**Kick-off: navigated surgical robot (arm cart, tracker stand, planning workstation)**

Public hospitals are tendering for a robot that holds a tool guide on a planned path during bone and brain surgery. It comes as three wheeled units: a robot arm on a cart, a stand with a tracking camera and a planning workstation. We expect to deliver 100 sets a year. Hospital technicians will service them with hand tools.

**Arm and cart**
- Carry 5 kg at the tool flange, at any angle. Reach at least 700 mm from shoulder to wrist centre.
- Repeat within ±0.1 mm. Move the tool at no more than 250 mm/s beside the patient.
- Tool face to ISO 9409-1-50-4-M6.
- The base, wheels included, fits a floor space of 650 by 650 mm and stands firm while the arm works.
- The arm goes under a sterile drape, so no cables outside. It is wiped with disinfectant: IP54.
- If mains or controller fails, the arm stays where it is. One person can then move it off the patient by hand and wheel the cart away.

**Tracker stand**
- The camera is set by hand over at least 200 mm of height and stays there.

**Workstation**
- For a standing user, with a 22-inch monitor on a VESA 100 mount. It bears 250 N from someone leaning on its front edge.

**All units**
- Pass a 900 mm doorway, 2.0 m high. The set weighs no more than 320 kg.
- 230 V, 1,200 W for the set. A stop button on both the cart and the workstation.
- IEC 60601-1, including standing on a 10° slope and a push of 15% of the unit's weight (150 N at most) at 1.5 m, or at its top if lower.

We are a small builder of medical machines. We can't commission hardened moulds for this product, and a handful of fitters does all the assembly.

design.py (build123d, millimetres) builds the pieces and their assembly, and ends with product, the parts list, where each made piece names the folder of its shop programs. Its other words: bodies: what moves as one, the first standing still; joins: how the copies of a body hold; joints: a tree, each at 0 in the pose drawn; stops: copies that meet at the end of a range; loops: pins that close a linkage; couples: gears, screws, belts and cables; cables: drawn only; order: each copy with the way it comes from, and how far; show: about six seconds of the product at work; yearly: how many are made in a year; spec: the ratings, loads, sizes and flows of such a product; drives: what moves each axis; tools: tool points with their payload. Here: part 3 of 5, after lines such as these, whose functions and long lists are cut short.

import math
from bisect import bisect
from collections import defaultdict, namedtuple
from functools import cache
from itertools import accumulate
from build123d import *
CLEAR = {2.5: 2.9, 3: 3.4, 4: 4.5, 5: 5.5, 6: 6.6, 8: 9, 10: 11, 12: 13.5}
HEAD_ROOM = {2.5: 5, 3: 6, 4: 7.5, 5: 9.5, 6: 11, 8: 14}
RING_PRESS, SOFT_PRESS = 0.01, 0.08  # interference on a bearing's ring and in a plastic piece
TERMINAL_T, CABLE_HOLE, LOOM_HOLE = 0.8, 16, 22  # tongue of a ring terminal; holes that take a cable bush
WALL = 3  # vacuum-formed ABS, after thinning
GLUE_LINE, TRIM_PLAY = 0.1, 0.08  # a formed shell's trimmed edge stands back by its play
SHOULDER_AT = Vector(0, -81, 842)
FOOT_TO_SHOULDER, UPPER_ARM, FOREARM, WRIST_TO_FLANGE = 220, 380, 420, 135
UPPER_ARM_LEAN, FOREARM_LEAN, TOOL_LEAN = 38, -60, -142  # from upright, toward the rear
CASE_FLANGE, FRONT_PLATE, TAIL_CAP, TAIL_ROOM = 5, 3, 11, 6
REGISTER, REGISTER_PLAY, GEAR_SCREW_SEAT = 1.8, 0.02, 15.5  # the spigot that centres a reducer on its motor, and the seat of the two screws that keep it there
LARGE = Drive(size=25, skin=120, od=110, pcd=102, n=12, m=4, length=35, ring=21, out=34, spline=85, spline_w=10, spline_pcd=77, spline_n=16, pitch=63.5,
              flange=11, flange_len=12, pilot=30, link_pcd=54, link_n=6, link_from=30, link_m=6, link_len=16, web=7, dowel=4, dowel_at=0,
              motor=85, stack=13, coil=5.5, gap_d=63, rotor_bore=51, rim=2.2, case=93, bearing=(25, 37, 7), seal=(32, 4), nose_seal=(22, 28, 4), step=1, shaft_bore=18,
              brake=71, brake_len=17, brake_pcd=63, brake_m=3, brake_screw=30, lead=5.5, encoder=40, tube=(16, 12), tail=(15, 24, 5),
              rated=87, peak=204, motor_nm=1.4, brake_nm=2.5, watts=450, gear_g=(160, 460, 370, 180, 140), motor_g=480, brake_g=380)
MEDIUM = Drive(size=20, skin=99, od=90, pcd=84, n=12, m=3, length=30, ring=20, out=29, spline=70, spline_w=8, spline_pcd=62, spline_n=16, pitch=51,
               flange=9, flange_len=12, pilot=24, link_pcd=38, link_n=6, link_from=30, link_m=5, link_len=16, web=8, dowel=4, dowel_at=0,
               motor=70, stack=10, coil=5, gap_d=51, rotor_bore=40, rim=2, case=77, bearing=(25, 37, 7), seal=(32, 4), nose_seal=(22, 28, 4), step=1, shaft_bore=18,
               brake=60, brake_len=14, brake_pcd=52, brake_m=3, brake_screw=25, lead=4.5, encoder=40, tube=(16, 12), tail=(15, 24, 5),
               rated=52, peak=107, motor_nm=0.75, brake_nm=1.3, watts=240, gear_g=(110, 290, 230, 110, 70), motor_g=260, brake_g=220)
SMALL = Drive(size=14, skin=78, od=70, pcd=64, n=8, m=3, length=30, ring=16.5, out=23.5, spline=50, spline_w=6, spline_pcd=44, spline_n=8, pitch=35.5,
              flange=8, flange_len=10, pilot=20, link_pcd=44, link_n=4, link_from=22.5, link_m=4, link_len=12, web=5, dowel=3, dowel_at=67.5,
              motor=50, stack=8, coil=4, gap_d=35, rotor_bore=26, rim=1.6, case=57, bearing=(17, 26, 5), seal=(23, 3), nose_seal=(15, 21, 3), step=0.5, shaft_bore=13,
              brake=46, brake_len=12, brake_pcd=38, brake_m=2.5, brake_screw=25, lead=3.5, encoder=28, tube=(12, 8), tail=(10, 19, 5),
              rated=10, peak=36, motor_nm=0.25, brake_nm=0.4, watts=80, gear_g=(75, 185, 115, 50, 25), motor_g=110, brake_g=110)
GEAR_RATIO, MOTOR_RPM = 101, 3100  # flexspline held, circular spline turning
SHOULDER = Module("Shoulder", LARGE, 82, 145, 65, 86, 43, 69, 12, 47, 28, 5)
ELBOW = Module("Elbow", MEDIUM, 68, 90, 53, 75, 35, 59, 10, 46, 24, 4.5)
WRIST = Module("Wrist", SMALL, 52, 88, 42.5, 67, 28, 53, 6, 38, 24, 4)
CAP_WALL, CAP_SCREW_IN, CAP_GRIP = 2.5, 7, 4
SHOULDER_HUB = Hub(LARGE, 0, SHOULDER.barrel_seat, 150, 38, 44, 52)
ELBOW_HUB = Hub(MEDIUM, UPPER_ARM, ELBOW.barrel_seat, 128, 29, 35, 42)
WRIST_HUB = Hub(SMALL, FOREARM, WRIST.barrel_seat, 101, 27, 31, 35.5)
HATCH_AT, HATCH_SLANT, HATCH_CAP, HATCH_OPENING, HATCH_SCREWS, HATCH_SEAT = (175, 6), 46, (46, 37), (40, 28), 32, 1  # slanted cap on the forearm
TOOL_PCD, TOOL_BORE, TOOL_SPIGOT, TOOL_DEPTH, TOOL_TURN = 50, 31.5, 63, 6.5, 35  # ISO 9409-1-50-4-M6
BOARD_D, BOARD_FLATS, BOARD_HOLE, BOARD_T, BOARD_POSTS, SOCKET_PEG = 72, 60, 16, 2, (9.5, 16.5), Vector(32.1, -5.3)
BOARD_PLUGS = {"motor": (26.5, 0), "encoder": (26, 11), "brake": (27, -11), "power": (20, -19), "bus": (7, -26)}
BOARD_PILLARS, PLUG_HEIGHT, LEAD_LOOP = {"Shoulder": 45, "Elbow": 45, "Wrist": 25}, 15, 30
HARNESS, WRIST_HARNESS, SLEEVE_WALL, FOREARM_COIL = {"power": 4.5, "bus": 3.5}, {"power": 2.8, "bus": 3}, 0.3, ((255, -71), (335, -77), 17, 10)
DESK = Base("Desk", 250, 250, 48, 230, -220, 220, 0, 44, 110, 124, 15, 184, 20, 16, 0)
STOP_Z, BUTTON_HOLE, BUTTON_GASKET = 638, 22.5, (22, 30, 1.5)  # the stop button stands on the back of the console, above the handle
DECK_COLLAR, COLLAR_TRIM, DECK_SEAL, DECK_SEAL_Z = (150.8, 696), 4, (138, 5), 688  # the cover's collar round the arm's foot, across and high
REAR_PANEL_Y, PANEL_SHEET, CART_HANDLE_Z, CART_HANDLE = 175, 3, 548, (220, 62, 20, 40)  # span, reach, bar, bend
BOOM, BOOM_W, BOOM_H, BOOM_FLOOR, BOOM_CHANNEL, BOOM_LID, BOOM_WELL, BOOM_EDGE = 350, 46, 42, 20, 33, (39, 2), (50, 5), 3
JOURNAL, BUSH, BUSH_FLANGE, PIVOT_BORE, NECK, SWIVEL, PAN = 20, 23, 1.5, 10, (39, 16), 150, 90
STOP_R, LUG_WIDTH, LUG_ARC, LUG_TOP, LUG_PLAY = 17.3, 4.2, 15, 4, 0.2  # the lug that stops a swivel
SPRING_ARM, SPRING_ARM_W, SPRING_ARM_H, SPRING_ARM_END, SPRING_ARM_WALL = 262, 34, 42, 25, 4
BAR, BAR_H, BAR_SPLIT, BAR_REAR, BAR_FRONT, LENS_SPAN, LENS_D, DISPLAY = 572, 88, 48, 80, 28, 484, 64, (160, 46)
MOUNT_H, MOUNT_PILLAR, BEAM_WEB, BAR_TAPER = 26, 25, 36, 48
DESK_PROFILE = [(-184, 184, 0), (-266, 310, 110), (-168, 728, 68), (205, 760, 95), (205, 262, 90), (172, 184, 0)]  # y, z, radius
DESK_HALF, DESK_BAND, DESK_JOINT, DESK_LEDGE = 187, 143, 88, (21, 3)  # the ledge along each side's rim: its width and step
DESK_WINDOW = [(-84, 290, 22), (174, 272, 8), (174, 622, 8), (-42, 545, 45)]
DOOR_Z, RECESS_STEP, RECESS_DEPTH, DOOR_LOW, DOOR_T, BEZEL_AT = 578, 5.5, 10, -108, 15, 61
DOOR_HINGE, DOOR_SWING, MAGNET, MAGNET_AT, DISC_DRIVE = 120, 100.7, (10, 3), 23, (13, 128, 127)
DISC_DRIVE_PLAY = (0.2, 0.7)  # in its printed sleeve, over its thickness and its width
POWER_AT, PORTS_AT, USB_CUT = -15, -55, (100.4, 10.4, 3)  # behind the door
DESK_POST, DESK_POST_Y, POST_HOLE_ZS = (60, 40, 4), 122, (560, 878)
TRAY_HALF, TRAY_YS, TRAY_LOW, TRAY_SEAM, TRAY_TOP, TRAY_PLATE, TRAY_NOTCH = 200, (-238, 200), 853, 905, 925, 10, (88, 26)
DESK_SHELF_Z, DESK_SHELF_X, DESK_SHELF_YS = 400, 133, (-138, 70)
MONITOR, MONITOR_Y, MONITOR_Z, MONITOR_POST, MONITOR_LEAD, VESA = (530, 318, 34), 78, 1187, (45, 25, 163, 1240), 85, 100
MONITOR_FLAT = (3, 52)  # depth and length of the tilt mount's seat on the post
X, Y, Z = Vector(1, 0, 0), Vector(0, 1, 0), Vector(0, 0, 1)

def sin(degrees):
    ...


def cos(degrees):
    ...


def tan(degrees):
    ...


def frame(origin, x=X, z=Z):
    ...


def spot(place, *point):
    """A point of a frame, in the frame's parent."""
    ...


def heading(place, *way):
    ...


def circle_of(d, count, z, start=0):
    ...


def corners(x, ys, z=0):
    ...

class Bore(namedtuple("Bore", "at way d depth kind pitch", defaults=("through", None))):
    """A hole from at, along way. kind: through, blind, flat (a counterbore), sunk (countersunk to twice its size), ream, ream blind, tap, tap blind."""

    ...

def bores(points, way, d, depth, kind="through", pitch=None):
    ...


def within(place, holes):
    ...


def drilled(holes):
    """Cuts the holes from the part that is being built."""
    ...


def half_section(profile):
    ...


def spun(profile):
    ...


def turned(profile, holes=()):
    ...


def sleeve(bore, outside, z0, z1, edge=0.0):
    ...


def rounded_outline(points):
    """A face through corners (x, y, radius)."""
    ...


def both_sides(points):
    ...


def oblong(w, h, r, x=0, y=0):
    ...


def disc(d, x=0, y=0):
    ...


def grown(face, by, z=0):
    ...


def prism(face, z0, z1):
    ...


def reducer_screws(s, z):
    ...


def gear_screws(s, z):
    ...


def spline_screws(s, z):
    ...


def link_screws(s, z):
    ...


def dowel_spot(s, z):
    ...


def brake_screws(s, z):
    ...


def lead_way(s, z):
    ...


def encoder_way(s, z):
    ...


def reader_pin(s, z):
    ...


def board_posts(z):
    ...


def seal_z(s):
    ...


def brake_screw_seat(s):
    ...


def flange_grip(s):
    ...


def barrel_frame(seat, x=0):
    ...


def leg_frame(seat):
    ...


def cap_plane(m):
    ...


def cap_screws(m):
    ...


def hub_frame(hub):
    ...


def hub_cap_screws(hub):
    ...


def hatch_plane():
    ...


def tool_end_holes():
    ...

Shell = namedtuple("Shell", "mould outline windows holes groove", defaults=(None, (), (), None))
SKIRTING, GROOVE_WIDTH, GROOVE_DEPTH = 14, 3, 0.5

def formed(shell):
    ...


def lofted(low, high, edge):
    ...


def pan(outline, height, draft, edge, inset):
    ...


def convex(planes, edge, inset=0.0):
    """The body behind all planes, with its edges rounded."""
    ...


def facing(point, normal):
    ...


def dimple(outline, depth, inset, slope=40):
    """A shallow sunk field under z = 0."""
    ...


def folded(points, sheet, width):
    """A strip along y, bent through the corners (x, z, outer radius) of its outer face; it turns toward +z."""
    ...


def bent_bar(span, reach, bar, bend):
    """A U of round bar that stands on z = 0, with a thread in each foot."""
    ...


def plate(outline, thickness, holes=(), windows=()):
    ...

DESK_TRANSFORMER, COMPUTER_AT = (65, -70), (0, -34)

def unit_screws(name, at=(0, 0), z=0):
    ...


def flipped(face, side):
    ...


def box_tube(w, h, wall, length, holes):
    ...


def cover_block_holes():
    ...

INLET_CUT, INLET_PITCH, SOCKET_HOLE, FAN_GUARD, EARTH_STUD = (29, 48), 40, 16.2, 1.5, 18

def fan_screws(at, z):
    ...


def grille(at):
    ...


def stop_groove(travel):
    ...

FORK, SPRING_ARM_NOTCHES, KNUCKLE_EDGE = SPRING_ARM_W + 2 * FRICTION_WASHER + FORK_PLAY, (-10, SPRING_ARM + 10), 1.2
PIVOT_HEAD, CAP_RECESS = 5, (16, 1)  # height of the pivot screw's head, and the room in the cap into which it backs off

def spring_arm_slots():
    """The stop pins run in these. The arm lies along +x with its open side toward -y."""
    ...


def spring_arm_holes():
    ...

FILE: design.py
def spring_arm_outline():
    with BuildSketch(mode=Mode.PRIVATE) as side:
        Rectangle(SPRING_ARM, SPRING_ARM_H, align=(Align.MIN, Align.CENTER))
        with Locations((0, 0), (SPRING_ARM, 0)):
            Circle(SPRING_ARM_END)
        fillet([v for v in side.vertices() if abs(abs(v.Y) - SPRING_ARM_H / 2) < 0.01], 20)
    return side.face()


@cache
def make_spring_arm():
    inside = SPRING_ARM_W - 2 * SPRING_ARM_WALL
    with BuildPart() as arm:
        add(prism(spring_arm_outline(), -SPRING_ARM_W / 2, SPRING_ARM_W / 2))
        chamfer(arm.edges().filter_by(Axis.Z, reverse=True), KNUCKLE_EDGE)
        with Locations((SPRING_ARM / 2, SPRING_ARM_H / 2 - SPRING_ARM_WALL, 0)):
            Box(2 * SPRING_ARM, 60, inside, align=(Align.CENTER, Align.MAX, Align.CENTER), mode=Mode.SUBTRACT)
        add([frame((x, 0, 0), X, Y) * prism(oblong(80, inside, 6.5), -30, 30) for x in SPRING_ARM_NOTCHES], mode=Mode.SUBTRACT)
        add([prism(slot, -30, 30) for slot in spring_arm_slots()], mode=Mode.SUBTRACT)
        drilled(spring_arm_holes())
    return arm.part


@cache
def make_pivot_screw():
    """DIN 7984 M8 x 50"""
    with BuildPart() as screw:
        revolve(half_section([(0, -50), (4, -50, 0.8), (4, 0), (6.5, 0), (6.5, PIVOT_HEAD, 0.5), (0, PIVOT_HEAD)]), Axis.Z)
        with BuildSketch(Plane.XY.offset(PIVOT_HEAD)):
            RegularPolygon(2.5, 6, major_radius=False)
        extrude(amount=-3.8, mode=Mode.SUBTRACT)
    return screw.part


GAS_LONGEST, GAS_STROKE, GAS_END, GAS_BODY, GAS_EYE, EYE_SPACER = 185, 60, 16, 106, 6, 9.9


def gas_eye():
    return spun(sleeve(6.1, 12, -GAS_EYE / 2, GAS_EYE / 2))


@cache
def make_gas_cylinder():
    """The eye is at the origin and the body lies along +x."""
    stop = GAS_BODY - 12
    with BuildPart() as cylinder:
        add(frame((0, 0, 0), Y, X) * spun([(0, 5), (2.4, 5), (2.4, GAS_END), (7.5, GAS_END, 1), (7.5, GAS_BODY, 1), (3.03, GAS_BODY), (3.03, stop), (6.1, stop), (6.1, stop - GAS_STROKE - 6), (0, stop - GAS_STROKE - 6)]))
        add(gas_eye())
    return cylinder.part


@cache
def make_gas_rod():
    piston = GAS_LONGEST - GAS_BODY + 12
    with BuildPart() as rod:
        add(frame((0, 0, 0), Y, X) * spun([(0, 5), (2.4, 5), (2.4, 9), (3, 9), (3, piston), (6, piston), (6, piston + 6), (0, piston + 6)]))
        add(gas_eye())
    return rod.part


# ---------------------------------------------------------------- camera; origin on the pan axis at the middle of the bar, y up, z toward the patient
# The optical bench is a box tube, mitred to the shell's ends; the shells hang on it near its middle.
BEAM, BEAM_TOP, BEAM_LENGTH, BEAM_MITRE = (40, 60, 4), BAR_H / 2 - 0.5 - MOUNT_PILLAR, 508, 50
BEAM_REAR, LENS_SCREW, LENS_PILOT, CAMERA_POST_D = BEAM_WEB - BEAM[1], 9, 6, 14
FIELD, FIELD_X, FIELD_DEPTH = (104, 46, 14), 141, 2  # the sunk fields between display and lenses
MOUNT_DISC, MOUNT_PCD, GRIP_SPAN, GRIP_Z, REAR_SCREW_X, BAR_DRAFT = 7, 50, 176, 22, 101, 3
MOUNT_R, MOUNT_WAIST, MOUNT_FLANGE, MOUNT_GRIP = 31, 15, 11, 6
BAR_FACE = BAR_SPLIT + BAR_FRONT
RGB_WINDOW = (62, 10, 33)  # width, height, above the middle


def mount_profile():
    """A web of 5 under the circlip's recess joins the flange to the waist."""
    r, flange = BUSH / 2, MOUNT_H - MOUNT_FLANGE
    return [(r, 0, 0.5), (20.8, 0, 0.3), (20.8, MOUNT_DISC), (MOUNT_WAIST, MOUNT_DISC), (MOUNT_WAIST, flange), (MOUNT_R, flange, 1), (MOUNT_R, MOUNT_H), (16, MOUNT_H), (16, BOOM_FLOOR), (r, BOOM_FLOOR)]


def mount_holes():
    mouths = circle_of(MOUNT_PCD, 4, MOUNT_H - MOUNT_FLANGE, 45)
    return bores(mouths, Z, CLEAR[4], MOUNT_FLANGE) + bores(mouths, Z, HEAD_ROOM[4], MOUNT_FLANGE - MOUNT_GRIP, "flat")


@cache
def make_camera_mount():
    with BuildPart() as mount:
        revolve(half_section(mount_profile()), Axis.Z)
        add(prism(stop_groove(PAN), 0, LUG_TOP + 0.5), mode=Mode.SUBTRACT)
        drilled(mount_holes())
    return mount.part


def mount_pillars(y):
    return [Vector(p.X, y, p.Y) for p in circle_of(MOUNT_PCD, 4, 0, 45)]


def bar_outline(shorter=0.0, lower=0.0):
    with BuildSketch() as outline:
        SlotOverall(BAR - 2 * shorter, BAR_H - 2 * lower)
    return outline.face()


CAMERA_REAR_FRAME, CAMERA_FRONT_FRAME = frame((0, 0, BAR_SPLIT), -X, -Z), frame((0, 0, BAR_SPLIT))
GRIP_FRAME = frame((0, -BAR_H / 2 + (BAR_SPLIT - GRIP_Z) * tan(BAR_DRAFT), GRIP_Z), X, (0, -cos(BAR_DRAFT), -sin(BAR_DRAFT)))


def camera_rear():
    holes = (bores(mount_pillars(BAR_H / 2), -Y, 10, 12) + bores([(0, BAR_H / 2, 0)], -Y, 12, 10) + bores(corners(REAR_SCREW_X, [0], BAR_SPLIT - BAR_REAR), Z, CLEAR[5], WALL)
             + within(GRIP_FRAME, bores(corners(GRIP_SPAN / 2, [0], 0.5), -Z, CLEAR[4], WALL + 1)))

    def mould(inset):
        low, high = (bar_outline(z * tan(BAR_TAPER) + inset / cos(BAR_TAPER), z * tan(BAR_DRAFT) + inset).moved(Pos(0, 0, z)) for z in (-SKIRTING, BAR_REAR - inset))
        return lofted(low, high, 20 - inset)

    return Shell(mould, None, (), within(CAMERA_REAR_FRAME.inverse(), holes))


@cache
def make_camera_rear():
    return formed(camera_rear())


def camera_front():
    def mould(inset):
        face = pan(bar_outline(), BAR_FRONT, 8, 14, inset).fuse(*(pan(disc(BAR_H - 5, x), BAR_FRONT + 5, 6, 4.5, inset) for x in (-LENS_SPAN / 2, LENS_SPAN / 2)))
        face += pan(oblong(RGB_WINDOW[0] + 14, RGB_WINDOW[1] + 11, 9, 0, RGB_WINDOW[2]), BAR_FRONT + 1, 3, 4, inset)  # bezel
        return face.cut(*(Pos(x, 0, BAR_FRONT) * dimple(oblong(*FIELD), FIELD_DEPTH, inset) for x in (-FIELD_X, FIELD_X)))

    windows = [disc(LENS_D + 1, side * LENS_SPAN / 2) for side in (-1, 1)] + [oblong(DISPLAY[0] + 1, DISPLAY[1] + 1, 3.5), oblong(RGB_WINDOW[0] + 1, RGB_WINDOW[1] + 1, 4, 0, RGB_WINDOW[2])]
    return Shell(mould, None, windows, bores([(side * x, 0, BAR_FRONT - FIELD_DEPTH) for side in (-1, 1) for x in (112, 134, 156)], -Z, 2.5, WALL))


@cache
def make_camera_front():
    return formed(camera_front())


BEAM_CENTRE = Vector(0, BEAM_TOP - BEAM[0] / 2, BEAM_WEB - BEAM[1] / 2)
CAMERA_POST = BAR_FACE - FIELD_DEPTH - WALL - BEAM_WEB


def lens_screws(z):
    return corners(LENS_SPAN / 2, (-LENS_SCREW, LENS_SCREW), z)


def display_screws(z):
    return corners(60, [0], z)


def camera_beam_holes():
    wall = BEAM[2]
    front = (bores(lens_screws(BEAM_WEB) + display_screws(BEAM_WEB), -Z, CLEAR[3], wall) + bores(corners(LENS_SPAN / 2, [0], BEAM_WEB), -Z, LENS_PILOT, wall, "ream")
             + bores(corners(REAR_SCREW_X, [0], BEAM_WEB), -Z, CLEAR[5], wall) + bores([(0, -4, BEAM_WEB)], -Z, CABLE_HOLE, wall))
    rear = bores(display_screws(BEAM_REAR), Z, 8, wall) + bores(corners(REAR_SCREW_X, [0], BEAM_REAR), Z, CLEAR[5], wall)
    return front + rear + bores(mount_pillars(BEAM_TOP), -Y, 4, wall, "tap") + bores([(0, BEAM_TOP, 0)], -Y, CABLE_HOLE, wall)


@cache
def make_camera_beam():
    high, deep, wall = BEAM
    with BuildPart() as beam:
        with BuildSketch(Plane(BEAM_CENTRE, Y, X)):
            Rectangle(high, deep)
            Rectangle(high - 2 * wall, deep - 2 * wall, mode=Mode.SUBTRACT)
        extrude(amount=BEAM_LENGTH / 2 + 1, both=True)
        for side in (-1, 1):
            split(bisect_by=facing((side * BEAM_LENGTH / 2, 0, BEAM_WEB), (side, 0, -tan(BEAM_MITRE))), keep=Keep.BOTTOM)
        drilled(camera_beam_holes())
    return beam.part


@cache
def make_camera_post():
    return turned(sleeve(0, CAMERA_POST_D, 0, CAMERA_POST), cover_block_holes())


@cache
def make_lens_module():
    """z = 0 is the beam's web."""
    top, r = BAR_FACE + 5 - BEAM_WEB, LENS_D / 2
    pilot = [(0, -3), ((LENS_PILOT - RING_PRESS) / 2, -3, 0.3), ((LENS_PILOT - RING_PRESS) / 2, 0)]
    return turned([*pilot, (18, 0), (18, 24), (r, 24), (r, top, 1), (17, top), (15, top - 2), (8, top - 0.8), (0, top - 0.5)], bores(circle_of(2 * LENS_SCREW, 2, 0, 90), Z, 3, 8, "tap"))

@cache
def make_display_module():
    top = BAR_FACE - BEAM_WEB
    with BuildPart() as module:
        extrude(oblong(*DISPLAY, 3), top)
        add(prism(oblong(RGB_WINDOW[0] - 6, 20, 0, 0, RGB_WINDOW[2] - 10), top - 22, top - 10))
        add(prism(oblong(*RGB_WINDOW[:2], 3.5, 0, RGB_WINDOW[2]), top - 16, top + 1))
        drilled(bores(display_screws(0), Z, 3, 8, "tap"))
    return module.part


def loop_grip(span, reach, bar, depth, slant):
    """A flat U that stands on z = 0, with a brass insert's hole in each foot."""
    with BuildPart() as grip:
        with BuildSketch(Plane.XZ):
            add(rounded_outline(both_sides([(span / 2 + bar / 2, 0, 0), (span / 2 + bar / 2 - slant, reach, bar + 4)])))
            add(rounded_outline(both_sides([(span / 2 - bar / 2, 0, 0), (span / 2 - bar / 2 - 0.7 * slant, reach - bar + 2, 7)])), mode=Mode.SUBTRACT)
        extrude(amount=depth / 2, both=True)
        fillet([e for e in grip.edges().filter_by(Axis.Y, reverse=True) if e.center().Z > 0.1], 4)
        drilled(bores(corners(span / 2, [0]), Z, 5, 10))
    return grip.part


@cache
def make_camera_grip():
    return loop_grip(GRIP_SPAN, 42, 16, 24, 14)


# ================================================================ workstation
def desk_outline():
    """The side view, run on below the deck."""
    (y0, z0, _), (y1, z1, _), *_, (y2, z2, _), (y3, z3, _) = DESK_PROFILE
    return rounded_outline([(y0 + (y0 - y1) * 60 / (z1 - z0), z0 - 60, 30), (y3 + (y3 - y2) * 60 / (z2 - z3), z3 - 60, 30), *DESK_PROFILE[-2:0:-1]])


def desk_side_frame(side):
    return frame((side * DESK_BAND, 0, 0), Y * side, X * side)


def desk_side(side):
    outline = flipped(grown(desk_outline(), 1), side)

    def mould(inset):
        return pan(outline, DESK_LEDGE[0], 3, 5, inset) + pan(grown(outline, -DESK_LEDGE[1]), DESK_HALF - DESK_BAND, 3, 22, inset)

    return Shell(mould, oblong(900, 800, 0, 0, DESK.deck + TRIM_PLAY + 400), [flipped(rounded_outline(DESK_WINDOW), side)])


@cache
def make_desk_side(side):
    return formed(desk_side(side))


def desk_panel(side):
    """A dish behind the window of a side, with its middle raised again; it is drawn from the inside."""
    window = flipped(rounded_outline([(y, z, r + 10) for y, z, r in DESK_WINDOW]), -side)
    field = flipped(rounded_outline([(-60, 318, 18), (160, 302, 18), (160, 594, 18), (-26, 528, 36)]), -side)
    return Shell(lambda inset: pan(grown(window, 7), 9, 25, 6, inset) - Pos(0, 0, 9) * dimple(field, 5, inset))


@cache
def make_desk_panel(side):
    return formed(desk_panel(side))


def desk_joint():
    (y0, z0, _), (y1, z1, _) = DESK_PROFILE[2:4]
    return DESK_JOINT, z0 + (z1 - z0) * (DESK_JOINT - y0) / (y1 - y0), 0


def band_frame(front):
    """The band's long flat lies on z = 0, and x runs up it."""
    (y0, z0, _), (y1, z1, _) = DESK_PROFILE[1:3] if front else DESK_PROFILE[4:2:-1]
    way = Vector(0, y1 - y0, z1 - z0).normalized()
    return frame((0, y0, z0), way, way.cross(X) if front else X.cross(way))


def band_strip(front):
    y, z, _ = desk_joint()
    points = [*DESK_PROFILE[:3], (y, z, 0)] if front else [*DESK_PROFILE[:2:-1], (y + 1, z + 0.086, 0)]
    low, after = points[:2]
    lift = 2.5 / (after[1] - low[1])
    points[0] = (low[0] + (after[0] - low[0]) * lift, low[1] + 2.5, 0)
    local = [(spot(band_frame(front).inverse(), 0, y, z), r) for y, z, r in points]
    return [(p.X, p.Z, r) for p, r in local], WALL, 2 * DESK_BAND - (0 if front else 2)


def door_along():
    (_, z0, _), _ = DESK_PROFILE[1:3]
    return (DOOR_Z - z0) / heading(band_frame(True), 1, 0, 0).Z


def recess_outline():
    return rounded_outline([(door_along() + a, b, r) for a, b, r in ((-135, -108, 40), (98, -126, 22), (98, 126, 22), (-135, 108, 40))])


@cache
def make_front_band():
    with BuildPart() as band:
        add(folded(*band_strip(True)))
        add(prism(recess_outline(), -1, WALL + 1), mode=Mode.SUBTRACT)
    return band.part


def door_recess():
    """It sinks in two steps. Its floor shuts the housing, and carries the power button and the computer's front sockets."""
    wide, high, corner = USB_CUT
    windows = [disc(BUTTON_HOLE, door_along() + POWER_AT), oblong(high, wide, corner, door_along() + PORTS_AT), oblong(DISC_DRIVE[0] + 8, DISC_DRIVE[1] + 8, 3, door_along() + BEZEL_AT)]
    return Shell(lambda inset: pan(grown(recess_outline(), 6), RECESS_STEP, 35, 5, inset) + pan(grown(recess_outline(), -2), RECESS_DEPTH, 35, 6, inset), None, windows)


@cache
def make_door_recess():
    return formed(door_recess())


HINGE_AT = Vector(DOOR_LOW + DOOR_T / 2, 0, DOOR_T / 2)


@cache
def make_door():
    """A flap over the power button and the sockets. z = 0 is the floor of the recess, and x points up."""
    outline = rounded_outline([(DOOR_LOW, -92, 14), (32, -104, 14), (32, 104, 14), (DOOR_LOW, 92, 14)])
    with BuildPart() as door:
        loft([outline, grown(outline, -3, DOOR_T)], ruled=True)
        fillet(door.faces().sort_by(Axis.Z)[-1].edges(), 3)
        split(bisect_by=facing((HINGE_AT.X, 0, 0), (1, 0, 1)))
        add(prism(oblong(30, DOOR_HINGE + 1, 0, HINGE_AT.X - 9), -1, DOOR_T - 2), mode=Mode.SUBTRACT)
        add(prism(oblong(POWER_AT - PORTS_AT + 36, 116, 8, (POWER_AT + PORTS_AT) / 2), -1, 4), mode=Mode.SUBTRACT)
        drilled([Bore(HINGE_AT + Y * side * DOOR_HINGE / 2, Y * side, 3.1, 40) for side in (-1, 1)] + bores([(MAGNET_AT, 0, 0)], Z, MAGNET[0] + 0.2, MAGNET[1] + 0.2))
    return door.part


@cache
def make_door_hinge():
    with BuildPart() as block:
        with BuildSketch(Plane.XZ):
            add(rounded_outline([(HINGE_AT.X + x, z, r) for x, z, r in ((-4.5, 0, 0), (4.5, 0, 0), (4.5, HINGE_AT.Z + 4.5, 4.4), (-4.5, HINGE_AT.Z + 4.5, 4.4))]))
        extrude(amount=DOOR_HINGE / 2, both=True)
        drilled([Bore(HINGE_AT + Y * side * DOOR_HINGE / 2, Y * -side, 3.3, 10) for side in (-1, 1)])
    return block.part


@cache
def make_disc_drive():
    thick, wide, deep = DISC_DRIVE
    with BuildPart() as drive:
        extrude(oblong(thick, wide, 0), -deep)
        extrude(oblong(2, 122, 0), -8, mode=Mode.SUBTRACT)
    return drive.part


@cache
def make_drive_bezel():
    """The slot for a disc, and behind it the sleeve that holds the drive."""
    thick, wide, _ = DISC_DRIVE
    with BuildPart() as bezel:
        loft([oblong(44, 150, 10, BEZEL_AT), oblong(38, 144, 8, BEZEL_AT).moved(Pos(0, 0, 10))], ruled=True)
        add(prism(oblong(thick + 6, wide + 6, 3, BEZEL_AT), -50, 0))
        add(prism(oblong(thick + DISC_DRIVE_PLAY[0], wide + DISC_DRIVE_PLAY[1], 0, BEZEL_AT), -50, 0), mode=Mode.SUBTRACT)
        add(prism(oblong(24, 130, 4, BEZEL_AT), 5, 11), mode=Mode.SUBTRACT)
        add(prism(oblong(2.5, 123, 1, BEZEL_AT), 0, 5), mode=Mode.SUBTRACT)
    return bezel.part


# On the rear band: x runs up, y across
DESK_FAN_AT, DESK_INLET_AT, DESK_LINKS, DESK_EARTH_AT, DESK_PILLAR_XS = (230, 0), (75, -90), [(75, 42), (75, 72)], (75, 105), (60, 360)
DESK_PILLAR_Y, LUG_Y, LUG_XS, LUG_LENGTH = 18, 131, (180, 360), 40


def rear_band_windows():
    """The fan's grille above the shelf, slots for the air below it, and the mains inlet."""
    return grille(DESK_FAN_AT) + [oblong(5, 42, 2.49, x, y) for x in (28, 39, 105, 116, 127) for y in (-78, -26, 26, 78)] + [oblong(*INLET_CUT[::-1], 2, *DESK_INLET_AT)]


def rear_band_holes():
    inlet = [(DESK_INLET_AT[0], DESK_INLET_AT[1] + side * INLET_PITCH / 2, 0) for side in (-1, 1)]
    return (bores([(x, side * DESK_PILLAR_Y, 0) for x in DESK_PILLAR_XS for side in (-1, 1)], Z, CLEAR[5], WALL) + bores(inlet, Z, CLEAR[3], WALL) + bores([(*at, 0) for at in DESK_LINKS], Z, SOCKET_HOLE, WALL)
            + bores([(*DESK_EARTH_AT, 0)], Z, 6.2, WALL) + bores(fan_screws(DESK_FAN_AT, 0) + [(x, side * LUG_Y, 0) for x in LUG_XS for side in (-1, 1)], Z, CLEAR[4], WALL))


POST_NOTCH = (DESK_POST[0] + 6, 60)  # width, and length along the band


@cache
def make_rear_band():
    points, _, _ = band_strip(False)
    (x1, z1, r), (x2, z2, _) = points[-2:]
    way = Vector(x2 - x1, 0, z2 - z1).normalized()
    corner = math.degrees(math.atan2(way.Z, way.X))
    centre = Vector(x1 - r * tan(corner / 2), 0, r)
    flat = math.dist((x1, z1), (x2, z2)) - r * tan(corner / 2)
    turn = corner - math.degrees((POST_NOTCH[1] - flat) / (r - WALL / 2))
    with BuildPart() as band:
        add(folded(*band_strip(False)))
        add([prism(window, -1, WALL + 1) for window in rear_band_windows()], mode=Mode.SUBTRACT)
        with Locations(frame(centre, (sin(turn), 0, -cos(turn)), (cos(turn), 0, sin(turn)))):
            Box(2 * r, POST_NOTCH[0], 2 * r, align=(Align.MIN, Align.CENTER, Align.MIN), mode=Mode.SUBTRACT)
        drilled(rear_band_holes())
    return band.part


@cache
def make_housing_lug():
    """Bonded inside a side of the housing. z = 0 is the inside of the rear band, and x runs outward from the screw."""
    edge, rise = DESK_BAND - LUG_Y + 0.5, 1 - GLUE_LINE
    with BuildPart() as lug:
        with BuildSketch(Plane.XZ):
            Polygon((-8, -13), (edge + 15, -13), (edge + 15, rise - 15 * tan(3)), (edge, rise), (edge, 0), (-8, 0), align=None)
        extrude(amount=LUG_LENGTH / 2, both=True)
        drilled(bores([(0, 0, 0)], -Z, 5, 10))
    return lug.part


# ---------------------------------------------------------------- frame of the workstation
DESK_FLOOR = DESK.low + DESK.plate
TRAY_PLATE_Z = TRAY_TOP - WALL - TRAY_PLATE
POST_CAP, SHELF_POST_D = 12, 16


def desk_post_holes():
    back, rear = DESK_POST[1] / 2, DESK_PROFILE[4][1]
    return (bores([(side * DESK_PILLAR_Y, back, rear + x - DESK_FLOOR) for x in DESK_PILLAR_XS for side in (-1, 1)], -Y, 5, DESK_POST[2], "tap")
            + [Bore(Vector(0, side * back, z - DESK_FLOOR), Y * -side, LOOM_HOLE, DESK_POST[2]) for side, z in zip((-1, 1), POST_HOLE_ZS)])


@cache
def make_desk_post():
    return box_tube(*DESK_POST, TRAY_PLATE_Z - POST_CAP - DESK_FLOOR, desk_post_holes())


def post_cap_screws(z):
    return corners(19, [0], z)


def post_cap_outline():
    return oblong(*DESK_POST[:2], 5), [disc(18)]


def post_cap_holes():
    return bores(post_cap_screws(POST_CAP), -Z, 8, POST_CAP, "tap")


@cache
def make_post_cap():
    outline, windows = post_cap_outline()
    return plate(outline, POST_CAP, post_cap_holes(), windows)


def shelf_post_holes():
    return bores([(0, 0, 0)], Z, 6, 16, "tap blind") + bores([(0, 0, DESK_SHELF_Z - DESK_FLOOR)], -Z, 6, 16, "tap blind")


@cache
def make_shelf_post():
    return turned(sleeve(0, SHELF_POST_D, 0, DESK_SHELF_Z - DESK_FLOOR), shelf_post_holes())


def desk_shelf_outline():
    return oblong(2 * DESK_SHELF_X + 18, DESK_SHELF_YS[1] - DESK_SHELF_YS[0] + 24, 6, 0, sum(DESK_SHELF_YS) / 2)


def desk_shelf_holes():
    return bores(corners(DESK_SHELF_X, DESK_SHELF_YS, PANEL_SHEET), -Z, CLEAR[6], PANEL_SHEET) + bores(unit_screws("Computer", COMPUTER_AT, PANEL_SHEET), -Z, CLEAR[4], PANEL_SHEET)


@cache
def make_desk_shelf():
    return plate(desk_shelf_outline(), PANEL_SHEET, desk_shelf_holes())


# ---------------------------------------------------------------- tray and monitor
TRAY_DRAFT, FRONT_GRIP_SPAN, REAR_GRIP, GRIP_LEVEL = 3, 198, (270, 52, 14, 28), 886
TRAY_RIM, TRAY_STEP, TRAY_STEP_Y = (18, 3.5), 16, 45  # width and height of the lid's rim; depth and start of the tub's rear cheeks


def tray_outline():
    (front, rear), (half, deep) = TRAY_YS, TRAY_NOTCH
    return rounded_outline(both_sides([(half - 16, front + deep, 12), (half - 2, front, 12), (TRAY_HALF, front, 48), (TRAY_HALF - TRAY_TAPER, rear, 34)]))


def tray_pillars(z):
    return corners(140, (-170, 25), z)


def grip_frame(front):
    way = -1 if front else 1
    return frame((0, TRAY_YS[not front] - way * (TRAY_SEAM - GRIP_LEVEL) * tan(TRAY_DRAFT), GRIP_LEVEL), X, (0, way * cos(TRAY_DRAFT), -sin(TRAY_DRAFT)))


TUB_FRAME = frame((0, 0, TRAY_SEAM), -X, -Z)
TRAY_TAPER, DESK_STOP_AT = 20, (-120, 880)  # the second stop button is on the tray's left side


def desk_stop_frame():
    (front, rear), (y, z) = TRAY_YS, DESK_STOP_AT
    slant = TRAY_TAPER / (rear - front)
    return frame((slant * (y - front) + (TRAY_SEAM - z) * tan(TRAY_DRAFT) - TRAY_HALF, y, z), (slant, 1, 0), (-1, slant, -tan(TRAY_DRAFT)))


def tray_tub():
    height = TRAY_SEAM - TRAY_LOW
    grips = [hole for front, span, m in ((True, FRONT_GRIP_SPAN, 4), (False, REAR_GRIP[0], 6)) for hole in within(grip_frame(front), bores(corners(span / 2, [0], 0.5), -Z, CLEAR[m], WALL + 1))]
    cheek = rounded_outline([(76, TRAY_STEP_Y, 16), (TRAY_HALF - 15, TRAY_STEP_Y, 16), (TRAY_HALF - 22, TRAY_YS[1] - 2, 34), (76, TRAY_YS[1] - 2, 16)])

    def mould(inset):
        return pan(tray_outline(), height, TRAY_DRAFT, 8, inset).fuse(*(pan(flipped(cheek, side), height + TRAY_STEP, TRAY_DRAFT, 8, inset) for side in (-1, 1)))

    return Shell(mould, None, [oblong(DESK_POST[0] + 6, DESK_POST[1] + 6, 6, 0, DESK_POST_Y)],
                 bores(tray_pillars(height), -Z, CLEAR[5], WALL) + within(TUB_FRAME.inverse(), grips + within(desk_stop_frame(), bores([(0, 0, 0.5)], -Z, BUTTON_HOLE, WALL + 1))))


@cache
def make_tray_tub():
    return formed(tray_tub())


def tray_lid():
    """A rim runs round the front and the sides of the work surface."""
    (rim, rise), (front, rear) = TRAY_RIM, TRAY_YS
    height = TRAY_TOP - TRAY_SEAM + rise
    field = rounded_outline(both_sides([(TRAY_HALF - rim - 2, front + TRAY_NOTCH[1] + rim, 30), (TRAY_HALF - rim - 22, rear + 40, 12)]))
    bevel = facing((0, rear - 9, height - rise), (0, sin(30), cos(30)))

    def mould(inset):
        return (pan(tray_outline(), height, 12, 8, inset) - Pos(0, 0, height) * dimple(field, rise, inset)).split(bevel.offset(-inset), Keep.BOTTOM)

    return Shell(mould, None, [rounded_outline(both_sides([(34, DESK_POST_Y - 14, 6), (34, MONITOR_POST[2] + 25, 6)]))])


@cache
def make_tray_lid():
    return formed(tray_lid())


def monitor_post_screws(z):
    return circle_of((MONITOR_POST[0] + MONITOR_POST[1]) / 2, 3, z, 90)


def tray_plate_outline():
    """It is whole round the post, where someone who leans on the front edge bends it most."""
    return oblong(2 * TRAY_HALF - 76, 386, 30, 0, -4), [disc(CABLE_HOLE, 0, DESK_POST_Y), disc(LOOM_HOLE, 0, MONITOR_POST[2]), oblong(200, 90, 30, 0, -110)]


# Two angles take the rear grip's load past the tub into the tray's plate
BRACKET_W, BRACKET_SHEET, BRACKET_BEND, BRACKET_FROM, BRACKET_SCREW = 25, 5, 16, 152, (6.5, 162)


def bracket_screws(z):
    return [p + X * side * REAR_GRIP[0] / 2 for side in (-1, 1) for p in corners(BRACKET_SCREW[0], BRACKET_SCREW[1:], z)]


def bracket_frame(side):
    return frame((side * REAR_GRIP[0] / 2, 0, TRAY_PLATE_Z), Y, -Z)


def grip_bracket_strip():
    corner, drop = TRAY_YS[1] + (TRAY_PLATE_Z - TRAY_SEAM) * tan(TRAY_DRAFT) - (WALL + TRIM_PLAY) / cos(TRAY_DRAFT), TRAY_PLATE_Z - GRIP_LEVEL + 14
    return [(BRACKET_FROM, 0, 0), (corner, 0, BRACKET_BEND), (corner - drop * tan(TRAY_DRAFT), drop, 0)], BRACKET_SHEET, BRACKET_W


def grip_bracket_holes():
    grip = within(grip_frame(False), bores([(REAR_GRIP[0] / 2, 0, -WALL - TRIM_PLAY)], -Z, CLEAR[6], BRACKET_SHEET))
    return within(bracket_frame(1).inverse(), grip + bores(bracket_screws(TRAY_PLATE_Z)[2:], -Z, 4, BRACKET_SHEET, "tap"))


@cache
def make_grip_bracket():
    with BuildPart() as bracket:
        add(folded(*grip_bracket_strip()))
        drilled(grip_bracket_holes())
    return bracket.part


def tray_plate_holes():
    t = TRAY_PLATE
    return (bores([p + Y * DESK_POST_Y for p in post_cap_screws(t)], -Z, CLEAR[8], t) + bores([p + Y * MONITOR_POST[2] for p in monitor_post_screws(t)], -Z, CLEAR[5], t) 
            + bores(tray_pillars(t), -Z, 5, t, "tap") + bores(bracket_screws(t), -Z, CLEAR[4], t, "sunk"))


@cache
def make_tray_plate():
    outline, windows = tray_plate_outline()
    return plate(outline, TRAY_PLATE, tray_plate_holes(), windows)


@cache
def make_tray_neck():
    def walls(inset):
        planes = [facing((side * 62, 0, TRAY_LOW), (side, 0, 0)) for side in (-1, 1)] + [facing((0, -10, TRAY_LOW), (0, -1, -0.7)), facing((0, 148, TRAY_LOW), (0, 1, 0.25))]
        with BuildPart(mode=Mode.PRIVATE) as body:
            add(convex(planes + [facing((0, 0, TRAY_LOW - TRIM_PLAY + inset * 2), Z), facing((0, 0, 728 - inset * 2), -Z)], 0, inset))
            fillet([e for e in body.edges() if e.bounding_box().size.Z > 50], 14 - inset)
        return body.part

    with BuildPart() as neck:
        add(walls(0))
        add(walls(WALL), mode=Mode.SUBTRACT)
        add(Plane.YZ.location * prism(grown(desk_outline(), 3), -100, 100), mode=Mode.SUBTRACT)
    return neck.part


@cache
def make_front_grip():
    reach = 30
    with BuildPart() as grip:
        add(loop_grip(FRONT_GRIP_SPAN, reach, 18, 30, 10))
        with BuildSketch(Plane.XY.offset(reach)):  # sunk field for the name plate
            SlotOverall(116, 18)
        extrude(amount=-1, mode=Mode.SUBTRACT)
    return grip.part


@cache
def make_rear_grip():
    return bent_bar(*REAR_GRIP)


POST_BASE_FRONT, POST_BASE_BLEND = facing((0, 96, TRAY_TOP), (0, -1, 0.6)), 6


def hub_frame_on_base():
    return frame(Vector(0, 96 + 0.6 * 24, TRAY_TOP + 24), X, POST_BASE_FRONT.z_dir)


@cache
def make_post_base():
    planes = [POST_BASE_FRONT, facing((0, 190, TRAY_TOP), (0, 1, 0.05)), facing((0, 0, TRAY_TOP + 46), Z), facing((0, 0, TRAY_TOP - 30), -Z)] + [facing((side * 88, 0, TRAY_TOP), (side, 0, 0.2)) for side in (-1, 1)]
    blend = [facing(POST_BASE_FRONT.origin - Y * POST_BASE_BLEND, (0, -1, 1.3)), planes[1].offset(-0.5), planes[2].offset(-20), planes[3]]
    blend += [facing(wall.origin + X * side * POST_BASE_BLEND, (side, 0, 0.9)) for side, wall in zip((-1, 1), planes[4:])]
    with BuildPart() as base:
        add([convex(planes, 10), convex(blend, 10)])
        add(convex(planes, 10, 2.5), mode=Mode.SUBTRACT)
        split(bisect_by=Plane.XY.offset(TRAY_TOP + GLUE_LINE))
        with Locations((0, MONITOR_POST[2], TRAY_TOP + 46)):
            Cylinder(MONITOR_POST[0] / 2 + 0.4, 16, mode=Mode.SUBTRACT)
            Box(28, 40, 16, align=(Align.CENTER, Align.MIN, Align.CENTER), mode=Mode.SUBTRACT)
        add(hub_frame_on_base() * prism(oblong(*USB_CUT), -4, 1), mode=Mode.SUBTRACT)
    return base.part


@cache
def make_usb_strip():
    with BuildPart() as strip:
        extrude(oblong(106, 15, 5), 1.2)
        extrude(oblong(100, 10, 3), -10)
        with Locations((0, 0, 1.2)), GridLocations(22, 0, 4, 1):
            Box(12.5, 5, 16, mode=Mode.SUBTRACT)
    return strip.part


TILT_SEAT = Vector(0, MONITOR_FLAT[0] - MONITOR_POST[0] / 2, MONITOR_Z - TRAY_PLATE_Z - TRAY_PLATE)


def monitor_post_holes():
    r, z = MONITOR_POST[0] / 2, TILT_SEAT.Z
    wall = r - MONITOR_POST[1] / 2 + 0.6
    return bores(monitor_post_screws(0), Z, 5, 14, "tap blind") + bores([(0, MONITOR_FLAT[0] - r, z + k) for k in (-17, 17)], Y, 6, wall - MONITOR_FLAT[0], "tap") + [Bore(Vector(0, -r, z - MONITOR_LEAD), Y, LOOM_HOLE, wall + 7)]


@cache
def make_monitor_post():
    outside, bore, _, top = MONITOR_POST
    with BuildPart() as post:
        revolve(half_section(sleeve(bore, outside, 0, top - TRAY_PLATE_Z - TRAY_PLATE)), Axis.Z)
        with Locations(TILT_SEAT):
            Box(outside, outside, MONITOR_FLAT[1], align=(Align.CENTER, Align.MAX, Align.CENTER), mode=Mode.SUBTRACT)
        drilled(monitor_post_holes())
    return post.part


# The tilt mount and the monitor: origin on the tilt axis for the mount and on the back of the case for the monitor, x along the axis, y up, z toward the user
TILT_Y, MONITOR_TILT = MONITOR_POST[2] + TILT_SEAT.Y - 15, (-13, 26.3)
VESA_Z = TILT_Y - MONITOR_Y - MONITOR[2]


@cache
def make_tilt_base():
    axis = frame((0, 0, 0), Z, X)
    with BuildPart() as base:
        add(prism(oblong(30, 50, 4), -15, -11))
        add([axis * prism(rounded_outline([(-12, -8, 0), (8, -8, 7.9), (8, 8, 7.9), (-12, 8, 0)]), x, x + 8) for x in (-15, 7)])
        add(axis * prism(disc(8), -7, 7))
        drilled(bores([(0, k, -11) for k in (-17, 17)], -Z, CLEAR[6], 4))
    return base.part


@cache
def make_tilt_plate():
    axis = frame((0, 0, 0), Z, X)
    with BuildPart() as vesa:  # VESA 100
        add(prism(oblong(VESA + 16, VESA + 16, 8), VESA_Z - 3, VESA_Z))
        add(axis * prism(rounded_outline([(-9, -9, 8.9), (VESA_Z - 2, -9, 0), (VESA_Z - 2, 9, 0), (-9, 9, 8.9)]), -7, 7))
        add(axis * prism(disc(8.04), -8, 8), mode=Mode.SUBTRACT)
        drilled(bores(corners(VESA / 2, (-VESA / 2, VESA / 2), VESA_Z), -Z, CLEAR[4], 3) + bores([(0, k, VESA_Z) for k in (-17, 17)], -Z, 12, 3))
    return vesa.part


@cache
def make_post_plug():
    r = (MONITOR_POST[1] + SOFT_PRESS) / 2
    return turned([(0, -12), (r, -12, 1), (r, 0), (MONITOR_POST[0] / 2, 0), (MONITOR_POST[0] / 2, 3, 1.5), (0, 3)])


@cache
def make_monitor_case():
    w, h, t = MONITOR
    with BuildPart() as case:
        loft([oblong(w - 90, h - 70, 14), oblong(w, h, 14).moved(Pos(0, 0, t - 16)), oblong(w, h, 14).moved(Pos(0, 0, t - 2))], ruled=True)
        drilled(bores(corners(VESA / 2, (-VESA / 2, VESA / 2)), Z, 4, 9, "tap"))
    return case.part


@cache
def make_monitor_glass():
    w, h, t = MONITOR
    with BuildPart() as glass:
        extrude(oblong(w - 3, h - 3, 12.5).moved(Pos(0, 0, t - 2)), 2)
        add(prism(oblong(w - 50, h - 58, 0), t - 0.6, t), mode=Mode.SUBTRACT)
    return glass.part

# ================================================================ assembly
PLACES, BODIES, JOINS, JOINTS, STOPS, COUPLES, LOOPS, DRIVES, CABLES = defaultdict(list), defaultdict(list, cart=[]), [], [], [], [], [], [], []
HERE, OFF_WALL = Location(), Pos(0, 0, 0.25)  # a formed wall may be this much thicker under a grip


def xyz(vector):
    return [round(v, 4) for v in vector]


def toward(point, way):
    """A frame on a point, with z along a way."""
    return Plane(Vector(point), z_dir=Vector(way)).location


class Group:
    """Pieces in their order of assembly. Places and ways are given in the frame home; body carries them unless another is named."""

    def __init__(self, name, home, body):
        self.name, self.home, self.body, self.steps = name, home, body, []

    def aside(self, name, body=None):
        return Group(f"{self.name} {name}", self.home, body or self.body)

    def place(self, name, at=HERE, body=None, **joins):
        PLACES[name].append(self.home * at)
        copy = f"{name}-{len(PLACES[name])}"
        BODIES[body or self.body].append(copy)
        JOINS.extend([copy, other, kind] for kind, others in joins.items() for other in ([others] if isinstance(others, str) else others))
        return copy

    def step(self, copies, way=None, travel=150):
        self.steps.append({"put": copies} | ({"from": xyz(heading(self.home, way)), "travel": travel} if way else {}))
        return copies

    def put(self, name, at=HERE, way=None, travel=150, body=None, **joins):
        return self.step([self.place(name, at, body, **joins)], way, travel)[0]

    def each(self, name, points, way, travel=60, body=None, facing=None, **joins):
        return self.step([self.place(name, toward(p, facing or way), body, **joins) for p in points], way, travel)

    def screws(self, m, length, points, way, body=None):
        """way is where the heads face."""
        return self.each(f"Cap screw M{m}x{length}", points, way, length + 2, body)

    def reached(self, m, length, points, way, *moves, body=None):
        """Screws that come in by several straight moves, given from their place outward."""
        self.steps.append({"put": [self.place(f"Cap screw M{m}x{length}", toward(p, way), body) for p in points], "path": [xyz(heading(self.home, move)) for move in moves]})

    def pillars(self, m, length, points, way):
        return self.each(f"Pillar M{m}x{length}", points, way, 12)

    def take(self, group, way=None, travel=200):
        self.steps.append({"group": group.name, "steps": group.steps})
        self.step(["@" + group.name], way, travel)

    def hang(self, group, *moves):
        """A group that comes in by several straight moves, given from its place outward."""
        self.take(group)
        self.steps[-1]["path"] = [xyz(heading(self.home, move)) for move in moves]

    def joint(self, name, on, moves, at, axis, kind="hinge", **words):
        JOINTS.append({"name": name, "type": kind, "on": on, "moves": moves, "at": xyz(spot(self.home, at)), "axis": xyz(heading(self.home, axis)), **words})

    def route(self, *points, body=None):
        return [(body or self.body, spot(self.home, p)) for p in points]


def cable(d, finish, route):
    """Straight runs between the corners of a route, with bends of three diameters' radius and a little more."""
    ways = [(b - a).normalized() for (_, a), (_, b) in zip(route, route[1:])]
    through = [(*route[0], ways[0])]
    for (body, p), before, after in zip(route[1:], ways, ways[1:]):
        reach = 3.1 * d * tan(before.get_angle(after) / 2)
        through += [(body, p - before * reach, before), (body, p + after * reach, after)] if reach > 0.8 else [(body, p, after)]
    through.append((*route[-1], ways[-1]))
    CABLES.append({"d": d, "finish": finish + " rubber", "through": [[body, xyz(p), xyz(way)] for body, p, way in through]})


def pair(d, apart, route):
    """Two loose wires side by side."""
    for side, finish in ((1, "red"), (-1, "black")):
        cable(d, finish, [(body, p + apart * side * 0.6 * d) for body, p in route])


# ---------------------------------------------------------------- arm
def along(lean):
    return Vector(0, sin(lean), cos(lean))


def link_frame(origin, way):
    return frame(origin, way, way.cross(X))


ELBOW_AT = SHOULDER_AT + along(UPPER_ARM_LEAN) * UPPER_ARM
WRIST_AT = ELBOW_AT + along(FOREARM_LEAN) * FOREARM
TOOL_AT = WRIST_AT + along(TOOL_LEAN) * WRIST_TO_FLANGE
SHOULDER_FRAME, ELBOW_FRAME, WRIST_FRAME = link_frame(SHOULDER_AT, -Z), link_frame(ELBOW_AT, along(FOREARM_LEAN)), link_frame(WRIST_AT, along(TOOL_LEAN))
UPPER_ARM_FRAME = link_frame(SHOULDER_AT, along(UPPER_ARM_LEAN))
FOOT_FRAME, TOOL_FRAME = SHOULDER_FRAME * leg_frame(SHOULDER.leg_seat), WRIST_FRAME * leg_frame(WRIST.leg_seat) * Rot(0, 0, TOOL_TURN)
LEG_TURN = Rot(0, 0, 270)  # the leads of a leg's drive come out between the tail cap and the board
BEARINGS = {25: "6805", 17: "6803", 15: "6802", 10: "6800"}
ARM_SPEED = 180

# name, body it turns on, body it moves, axis as drawn, range; the ranges are the arm's own, and the controller keeps it off the cart
AXES = {"base": ("cart", "shoulder", Z, [-360, 360]),
        "shoulder": ("shoulder", "upper arm", -X, [-135 - UPPER_ARM_LEAN, 135 - UPPER_ARM_LEAN]),
        "elbow": ("upper arm", "elbow", -X, [limit - FOREARM_LEAN + UPPER_ARM_LEAN for limit in (-150, 150)]),
        "forearm roll": ("elbow", "forearm", along(FOREARM_LEAN), [-360, 360]),
        "wrist": ("forearm", "wrist", -X, [limit - TOOL_LEAN + FOREARM_LEAN for limit in (-180, 180)]),
        "tool roll": ("wrist", "tool", along(TOOL_LEAN), [-360, 360])}


def bearing(group, sizes, z, inner, outer, way):
    name = f"Bearing {BEARINGS[sizes[0]]}"
    return group.step([group.place(f"{name} inner ring", Pos(0, 0, z), inner), group.place(f"{name} outer ring", Pos(0, 0, z), outer)], way)


def joint_drive(name, s, home, case, link):
    """A drive as it is built on the bench. case is the body of its housing, link the frame of what its flange carries.
    Flats carry the torque to the wave generator and the brake; retaining compound holds both along the shaft.
    Two lip seals on the shaft and flange sealant on the reducer's faces shut the grease in."""
    on, moves, axis, limits = AXES[name]
    out, rotor, size, link = (moves if case == on else on), f"{name} rotor", s.size, home.inverse() * link
    drive = Group(f"{name} drive", home, case)
    housing = drive.put(f"Motor housing {size}")
    rear = bearing(drive, s.bearing, s.wall_out, rotor, case, -Z)
    JOINS.append([rear[1], housing, "press"])
    stator = drive.place(f"Stator {size}", glue=housing)
    drive.step([stator, *(drive.place(f"End winding {size}", Pos(0, 0, z)) for z in (s.stack_end - s.coil, s.stack_top))], Z)

    spindle = drive.aside("rotor", rotor)
    shaft = spindle.put(f"Rotor shaft {size}", press=rear[0])
    magnets = spindle.put(f"Rotor magnets {size}", way=-Z, glue=shaft)
    drive.take(spindle, Z)
    front = bearing(drive, s.bearing, -FRONT_PLATE, rotor, case, Z)
    JOINS.append([front[0], shaft, "press"])
    drive.put(f"Wave washer {s.bearing[1]}", Pos(0, 0, s.bearing[2] - FRONT_PLATE), Z)
    cover = drive.aside("front")
    plate_ = cover.put(f"Front plate {size}")
    cover.put(f"Lip seal {s.bearing[0]}", Pos(0, 0, seal_z(s)), Z, press=plate_)
    drive.take(cover, Z)

    gear = [drive.place(f"Flexspline {size}"), drive.place(f"Roller outer ring {size}"), drive.place(f"Roller inner ring {size}", link, out), drive.place(f"Circular spline {size}", link, out),
            drive.place(f"Wave generator {size}", body=rotor, glue=shaft)]
    drive.step(gear, Z)
    drive.screws(3, 20, gear_screws(s, GEAR_SCREW_SEAT), Z)
    drive.step([drive.place(f"Brake body {size}"), drive.place(f"Brake disc {size}", body=rotor), drive.place(f"Brake hub {size}", body=rotor, glue=shaft)], -Z)
    drive.put(f"Motor encoder ring {size}", Pos(0, 0, s.brake_end), -Z, body=rotor, glue=shaft)

    output = drive.aside("output", out)
    flange = output.put(f"Output flange {size}", link)
    output.put(f"Lip seal {s.nose_seal[0]}", frame((0, 0, s.nose + 0.5), X, -Z), -Z, press=flange)
    tube = output.put(f"Cable tube {size}", link, -Z, glue=flange)
    output.each(f"Dowel {s.dowel}x{2 * s.web}", [spot(link, p) for p in dowel_spot(s, s.face - s.web - 0.5)], Z, press=flange)
    drive.take(output, Z)
    drive.screws(s.m, s.flange_len, [spot(link, p) for p in spline_screws(s, s.out + flange_grip(s))], Z, out)
    drive.put(f"Output encoder ring {size}", Pos(0, 0, s.brake_end), -Z, body=out, glue=tube)

    tail = drive.aside("tail")
    cap = tail.put(f"Tail cap {size}")
    tail.each("Dowel 2.5x6", reader_pin(s, s.end + 0.5), Z, 20, press=cap)
    tail.put(f"Encoder reader {size}", Pos(0, 0, s.brake_end), Z, glue=cap)
    JOINS.extend(map(list, zip(bearing(tail, s.tail, s.end, out, case, -Z), (tube, cap), ("glue", "press"))))
    drive.take(tail, -Z)
    drive.screws(s.brake_m, s.brake_screw, brake_screws(s, brake_screw_seat(s)), -Z)
    drive.put(f"Seam ring {size}", way=-Z, press=housing)

    place = {"type": "hinge", "at": xyz(home.position), "axis": xyz(axis)}
    JOINTS.extend([{"name": name, "on": on, "moves": moves, "range": limits, **place}, {"name": rotor, "on": case, "moves": rotor, **place}])
    COUPLES.append({"follows": rotor, "drive": name, "ratio": GEAR_RATIO if case == on else -GEAR_RATIO, "between": [gear[4], gear[3 if case == on else 0]], "unit": True})
    DRIVES.append({"joint": name, "by": [stator, magnets], "rated": s.rated, "peak": s.peak, "speed": ARM_SPEED, "brake": True})
    return drive


def board_faces(m):
    """y of the barrel's tail cap, and of the board's underside and top."""
    tail = -m.barrel_seat - m.drive.end
    return tail, tail + BOARD_PILLARS[m.name], tail + BOARD_PILLARS[m.name] + BOARD_T


def to_plug(m, name, leg, x, z):
    """The end of a lead: past the board at x, z and in a slack loop over to its plug."""
    (_, under, top), (across, up), side = board_faces(m), BOARD_PLUGS[name], 1 if leg else -1
    return [Vector(x, under - 4, z), Vector(x, top + LEAD_LOOP, z), Vector(side * across, top + PLUG_HEIGHT, -side * up)]


def drive_leads(module, m):
    """The motors' leads come up past the board's flats, those of the brakes and encoders through its hole."""
    s = m.drive
    for place, leg in ((barrel_frame(m.barrel_seat), False), (leg_frame(m.leg_seat) * LEG_TURN, True)):
        side = 1 if leg else -1
        motor = [spot(place, *lead_way(s, z)) for z in (s.stack_end - s.coil, s.end - 6)]
        encoder = [spot(place, *encoder_way(s, z)) for z in (s.brake_end - TAIL_ROOM, s.end - 5)]
        brake = [spot(place, *circle_of(d, 1, z, 135 if leg else 270)) for d, z in ((s.brake, s.brake_end + 4), (s.brake + 11, s.brake_end + 4), (s.brake + 11, s.end - 3))]
        first, *loop = to_plug(m, "motor", leg, 13, -side * (BOARD_FLATS + s.lead) / 2)
        if leg:
            first = Vector(first.X, motor[0].Y, first.Z)
            brake.append(Vector(18, board_faces(m)[1] - 10, 6))
        cable(s.lead - 1, "orange", module.route(*motor, first, *loop))
        cable(2, "grey", module.route(*encoder, *to_plug(m, "encoder", leg, 2 * side, -6.2 * side)))
        cable(1.5, "blue", module.route(*brake, *to_plug(m, "brake", leg, 2 * side, 6.2 * side)))


def two_axis_module(m, home, leg, barrel_):
    """leg and barrel_: the name of each joint, and the frame of the link on its flange."""
    s, body = m.drive, m.name.lower()
    module = Group(f"{body} module", home, body)
    module.put(f"{m.name} housing")
    for (name, link), place in ((leg, leg_frame(m.leg_seat) * LEG_TURN), (barrel_, barrel_frame(m.barrel_seat))):
        way = heading(place, Z)
        module.take(joint_drive(name, s, home * place, body, link), way)
        module.screws(s.m, s.length, [spot(place, p) for p in reducer_screws(s, s.ring)], way)
    tail, under, top = board_faces(m)
    posts = [Vector(p.X, 0, p.Y) for p in board_posts(0)]
    module.pillars(2.5, BOARD_PILLARS[m.name], [p + Y * tail for p in posts], Y)
    module.put("Drive board", frame((0, top, 0), X, -Y), Y)
    module.screws(2.5, 6, [p + Y * top for p in posts], Y)
    drive_leads(module, m)
    return module


def close_module(arm, m, home):
    """The cap goes on when the harness has been drawn through the links and plugged in."""
    out, body = cap_plane(m).z_dir, m.name.lower()
    arm.put(f"{m.name} cap", home, heading(home, out), body=body)
    arm.screws(3, 10, [spot(home, p + out * CAP_GRIP) for p in cap_screws(m)], heading(home, out), body)


def bolt_link(arm, s, place, body):
    arm.screws(s.link_m, s.link_len, [spot(place, p) for p in link_screws(s, s.face + s.web)], heading(place, Z), body)


def close_hub(arm, hub, link, name, body):
    place = link * hub_frame(hub)
    way = heading(place, Z)
    bolt_link(arm, hub.drive, place, body)
    arm.put(name, place * Pos(0, 0, hub.face - hub.seat), way, body=body)
    arm.screws(3, 8, [spot(place, p + Z * CAP_GRIP) for p in hub_cap_screws(hub)], way, body)

def build_arm():
    arm = Group("arm", HERE, "cart")
    arm.take(two_axis_module(SHOULDER, SHOULDER_FRAME, ("base", FOOT_FRAME), ("shoulder", UPPER_ARM_FRAME * hub_frame(SHOULDER_HUB))))
    arm.put("Arm foot", FOOT_FRAME, -Z)
    bolt_link(arm, LARGE, FOOT_FRAME, "cart")
    arm.put("Deck seal", Pos(0, SHOULDER_AT.Y, DECK_SEAL_Z), -Z, 80)
    arm.put("Upper arm", UPPER_ARM_FRAME, -X, body="upper arm")
    close_hub(arm, SHOULDER_HUB, UPPER_ARM_FRAME, "Shoulder hub cap", "upper arm")

    roll = ELBOW_FRAME * leg_frame(ELBOW.leg_seat)
    arm.take(two_axis_module(ELBOW, ELBOW_FRAME, ("forearm roll", roll), ("elbow", UPPER_ARM_FRAME * hub_frame(ELBOW_HUB))), X)
    close_hub(arm, ELBOW_HUB, UPPER_ARM_FRAME, "Elbow hub cap", "upper arm")
    arm.put("Forearm", ELBOW_FRAME, along(FOREARM_LEAN), body="forearm")
    hatch, s, way = ELBOW_FRAME * hatch_plane().location, MEDIUM, along(FOREARM_LEAN)
    arm.reached(s.link_m, s.link_len, [spot(roll, p) for p in link_screws(s, s.face + s.web)], way, way * 30, heading(hatch, Z) * 80, body="forearm")
    arm.put("Forearm cap", hatch, heading(hatch, Z), body="forearm")
    arm.screws(3, 8, [spot(hatch, p) for p in circle_of(2 * HATCH_SCREWS, 2, 2.5, 90)], heading(hatch, Z), "forearm")

    arm.take(two_axis_module(WRIST, WRIST_FRAME, ("tool roll", TOOL_FRAME), ("wrist", ELBOW_FRAME * hub_frame(WRIST_HUB))), X)
    close_hub(arm, WRIST_HUB, ELBOW_FRAME, "Wrist hub cap", "forearm")
    arm.put("Tool end", TOOL_FRAME, along(TOOL_LEAN), body="tool")
    bolt_link(arm, SMALL, TOOL_FRAME, "tool")
    for name, port in zip(("Tool socket", "Free-drive button"), within(TOOL_FRAME, tool_end_holes()[1][::2])):
        arm.each(name, [port.at], -port.way, 20, "tool")
    for m, home in ((SHOULDER, SHOULDER_FRAME), (ELBOW, ELBOW_FRAME), (WRIST, WRIST_FRAME)):
        close_module(arm, m, home)
    return arm


def harness_lane(s, name):
    """How far a sleeved cable lies from the axis of a drive's tube."""
    return ((WRIST_HARNESS if s is SMALL else HARNESS)[name] / 2 + SLEEVE_WALL) * (1 if name == "power" else -1)


def through_tube(m, home, leg, name, link_body):
    """From a plug on a module's board out through the tube of one of its drives. The torsion cables twist over their whole run
    between two boards, and a tie on a pillar keeps the pull off each plug; the ties aren't drawn"""
    s, side = m.drive, harness_lane(m.drive, name)
    place = leg_frame(m.leg_seat) if leg else barrel_frame(m.barrel_seat)
    first, *loop = to_plug(m, name, leg, 2.5 if leg else -2.5, side)
    inside = [*loop[::-1], Vector(first.X, 8, side), spot(place, 0, side, s.end - 3), spot(place, 0, side, s.end + 8)]
    return [(m.name.lower(), spot(home, p)) for p in inside] + [(link_body, spot(home * place, 0, side, s.out - 6))]


def through_hub(hub, link, body, name, way):
    s, side = hub.drive, harness_lane(hub.drive, name)
    points = [(0, side, s.face + 16), (way * (hub.opening + 3), side, s.face + s.web + 3.5), (way * (s.skin / 2 + 20), side, s.face + s.web + 2.5)]
    return [(body, spot(link * hub_frame(hub), p)) for p in points]


def forearm_coil(side):
    """Both cables are set in a coil, which winds and unwinds. It makes their run 1.5 m long, for the 540 degrees of forearm roll and wrist."""
    start, end, radius, turns = FOREARM_COIL
    pitch = (Vector(end) - Vector(start)) / turns
    first, phase = Vector(start) - pitch * math.copysign(0.25, side), math.degrees(side / radius)
    return [first + pitch * k / 6 + Vector(0, -cos(phase + 60 * k), sin(phase + 60 * k)) * radius for k in range(6 * turns + 1)]
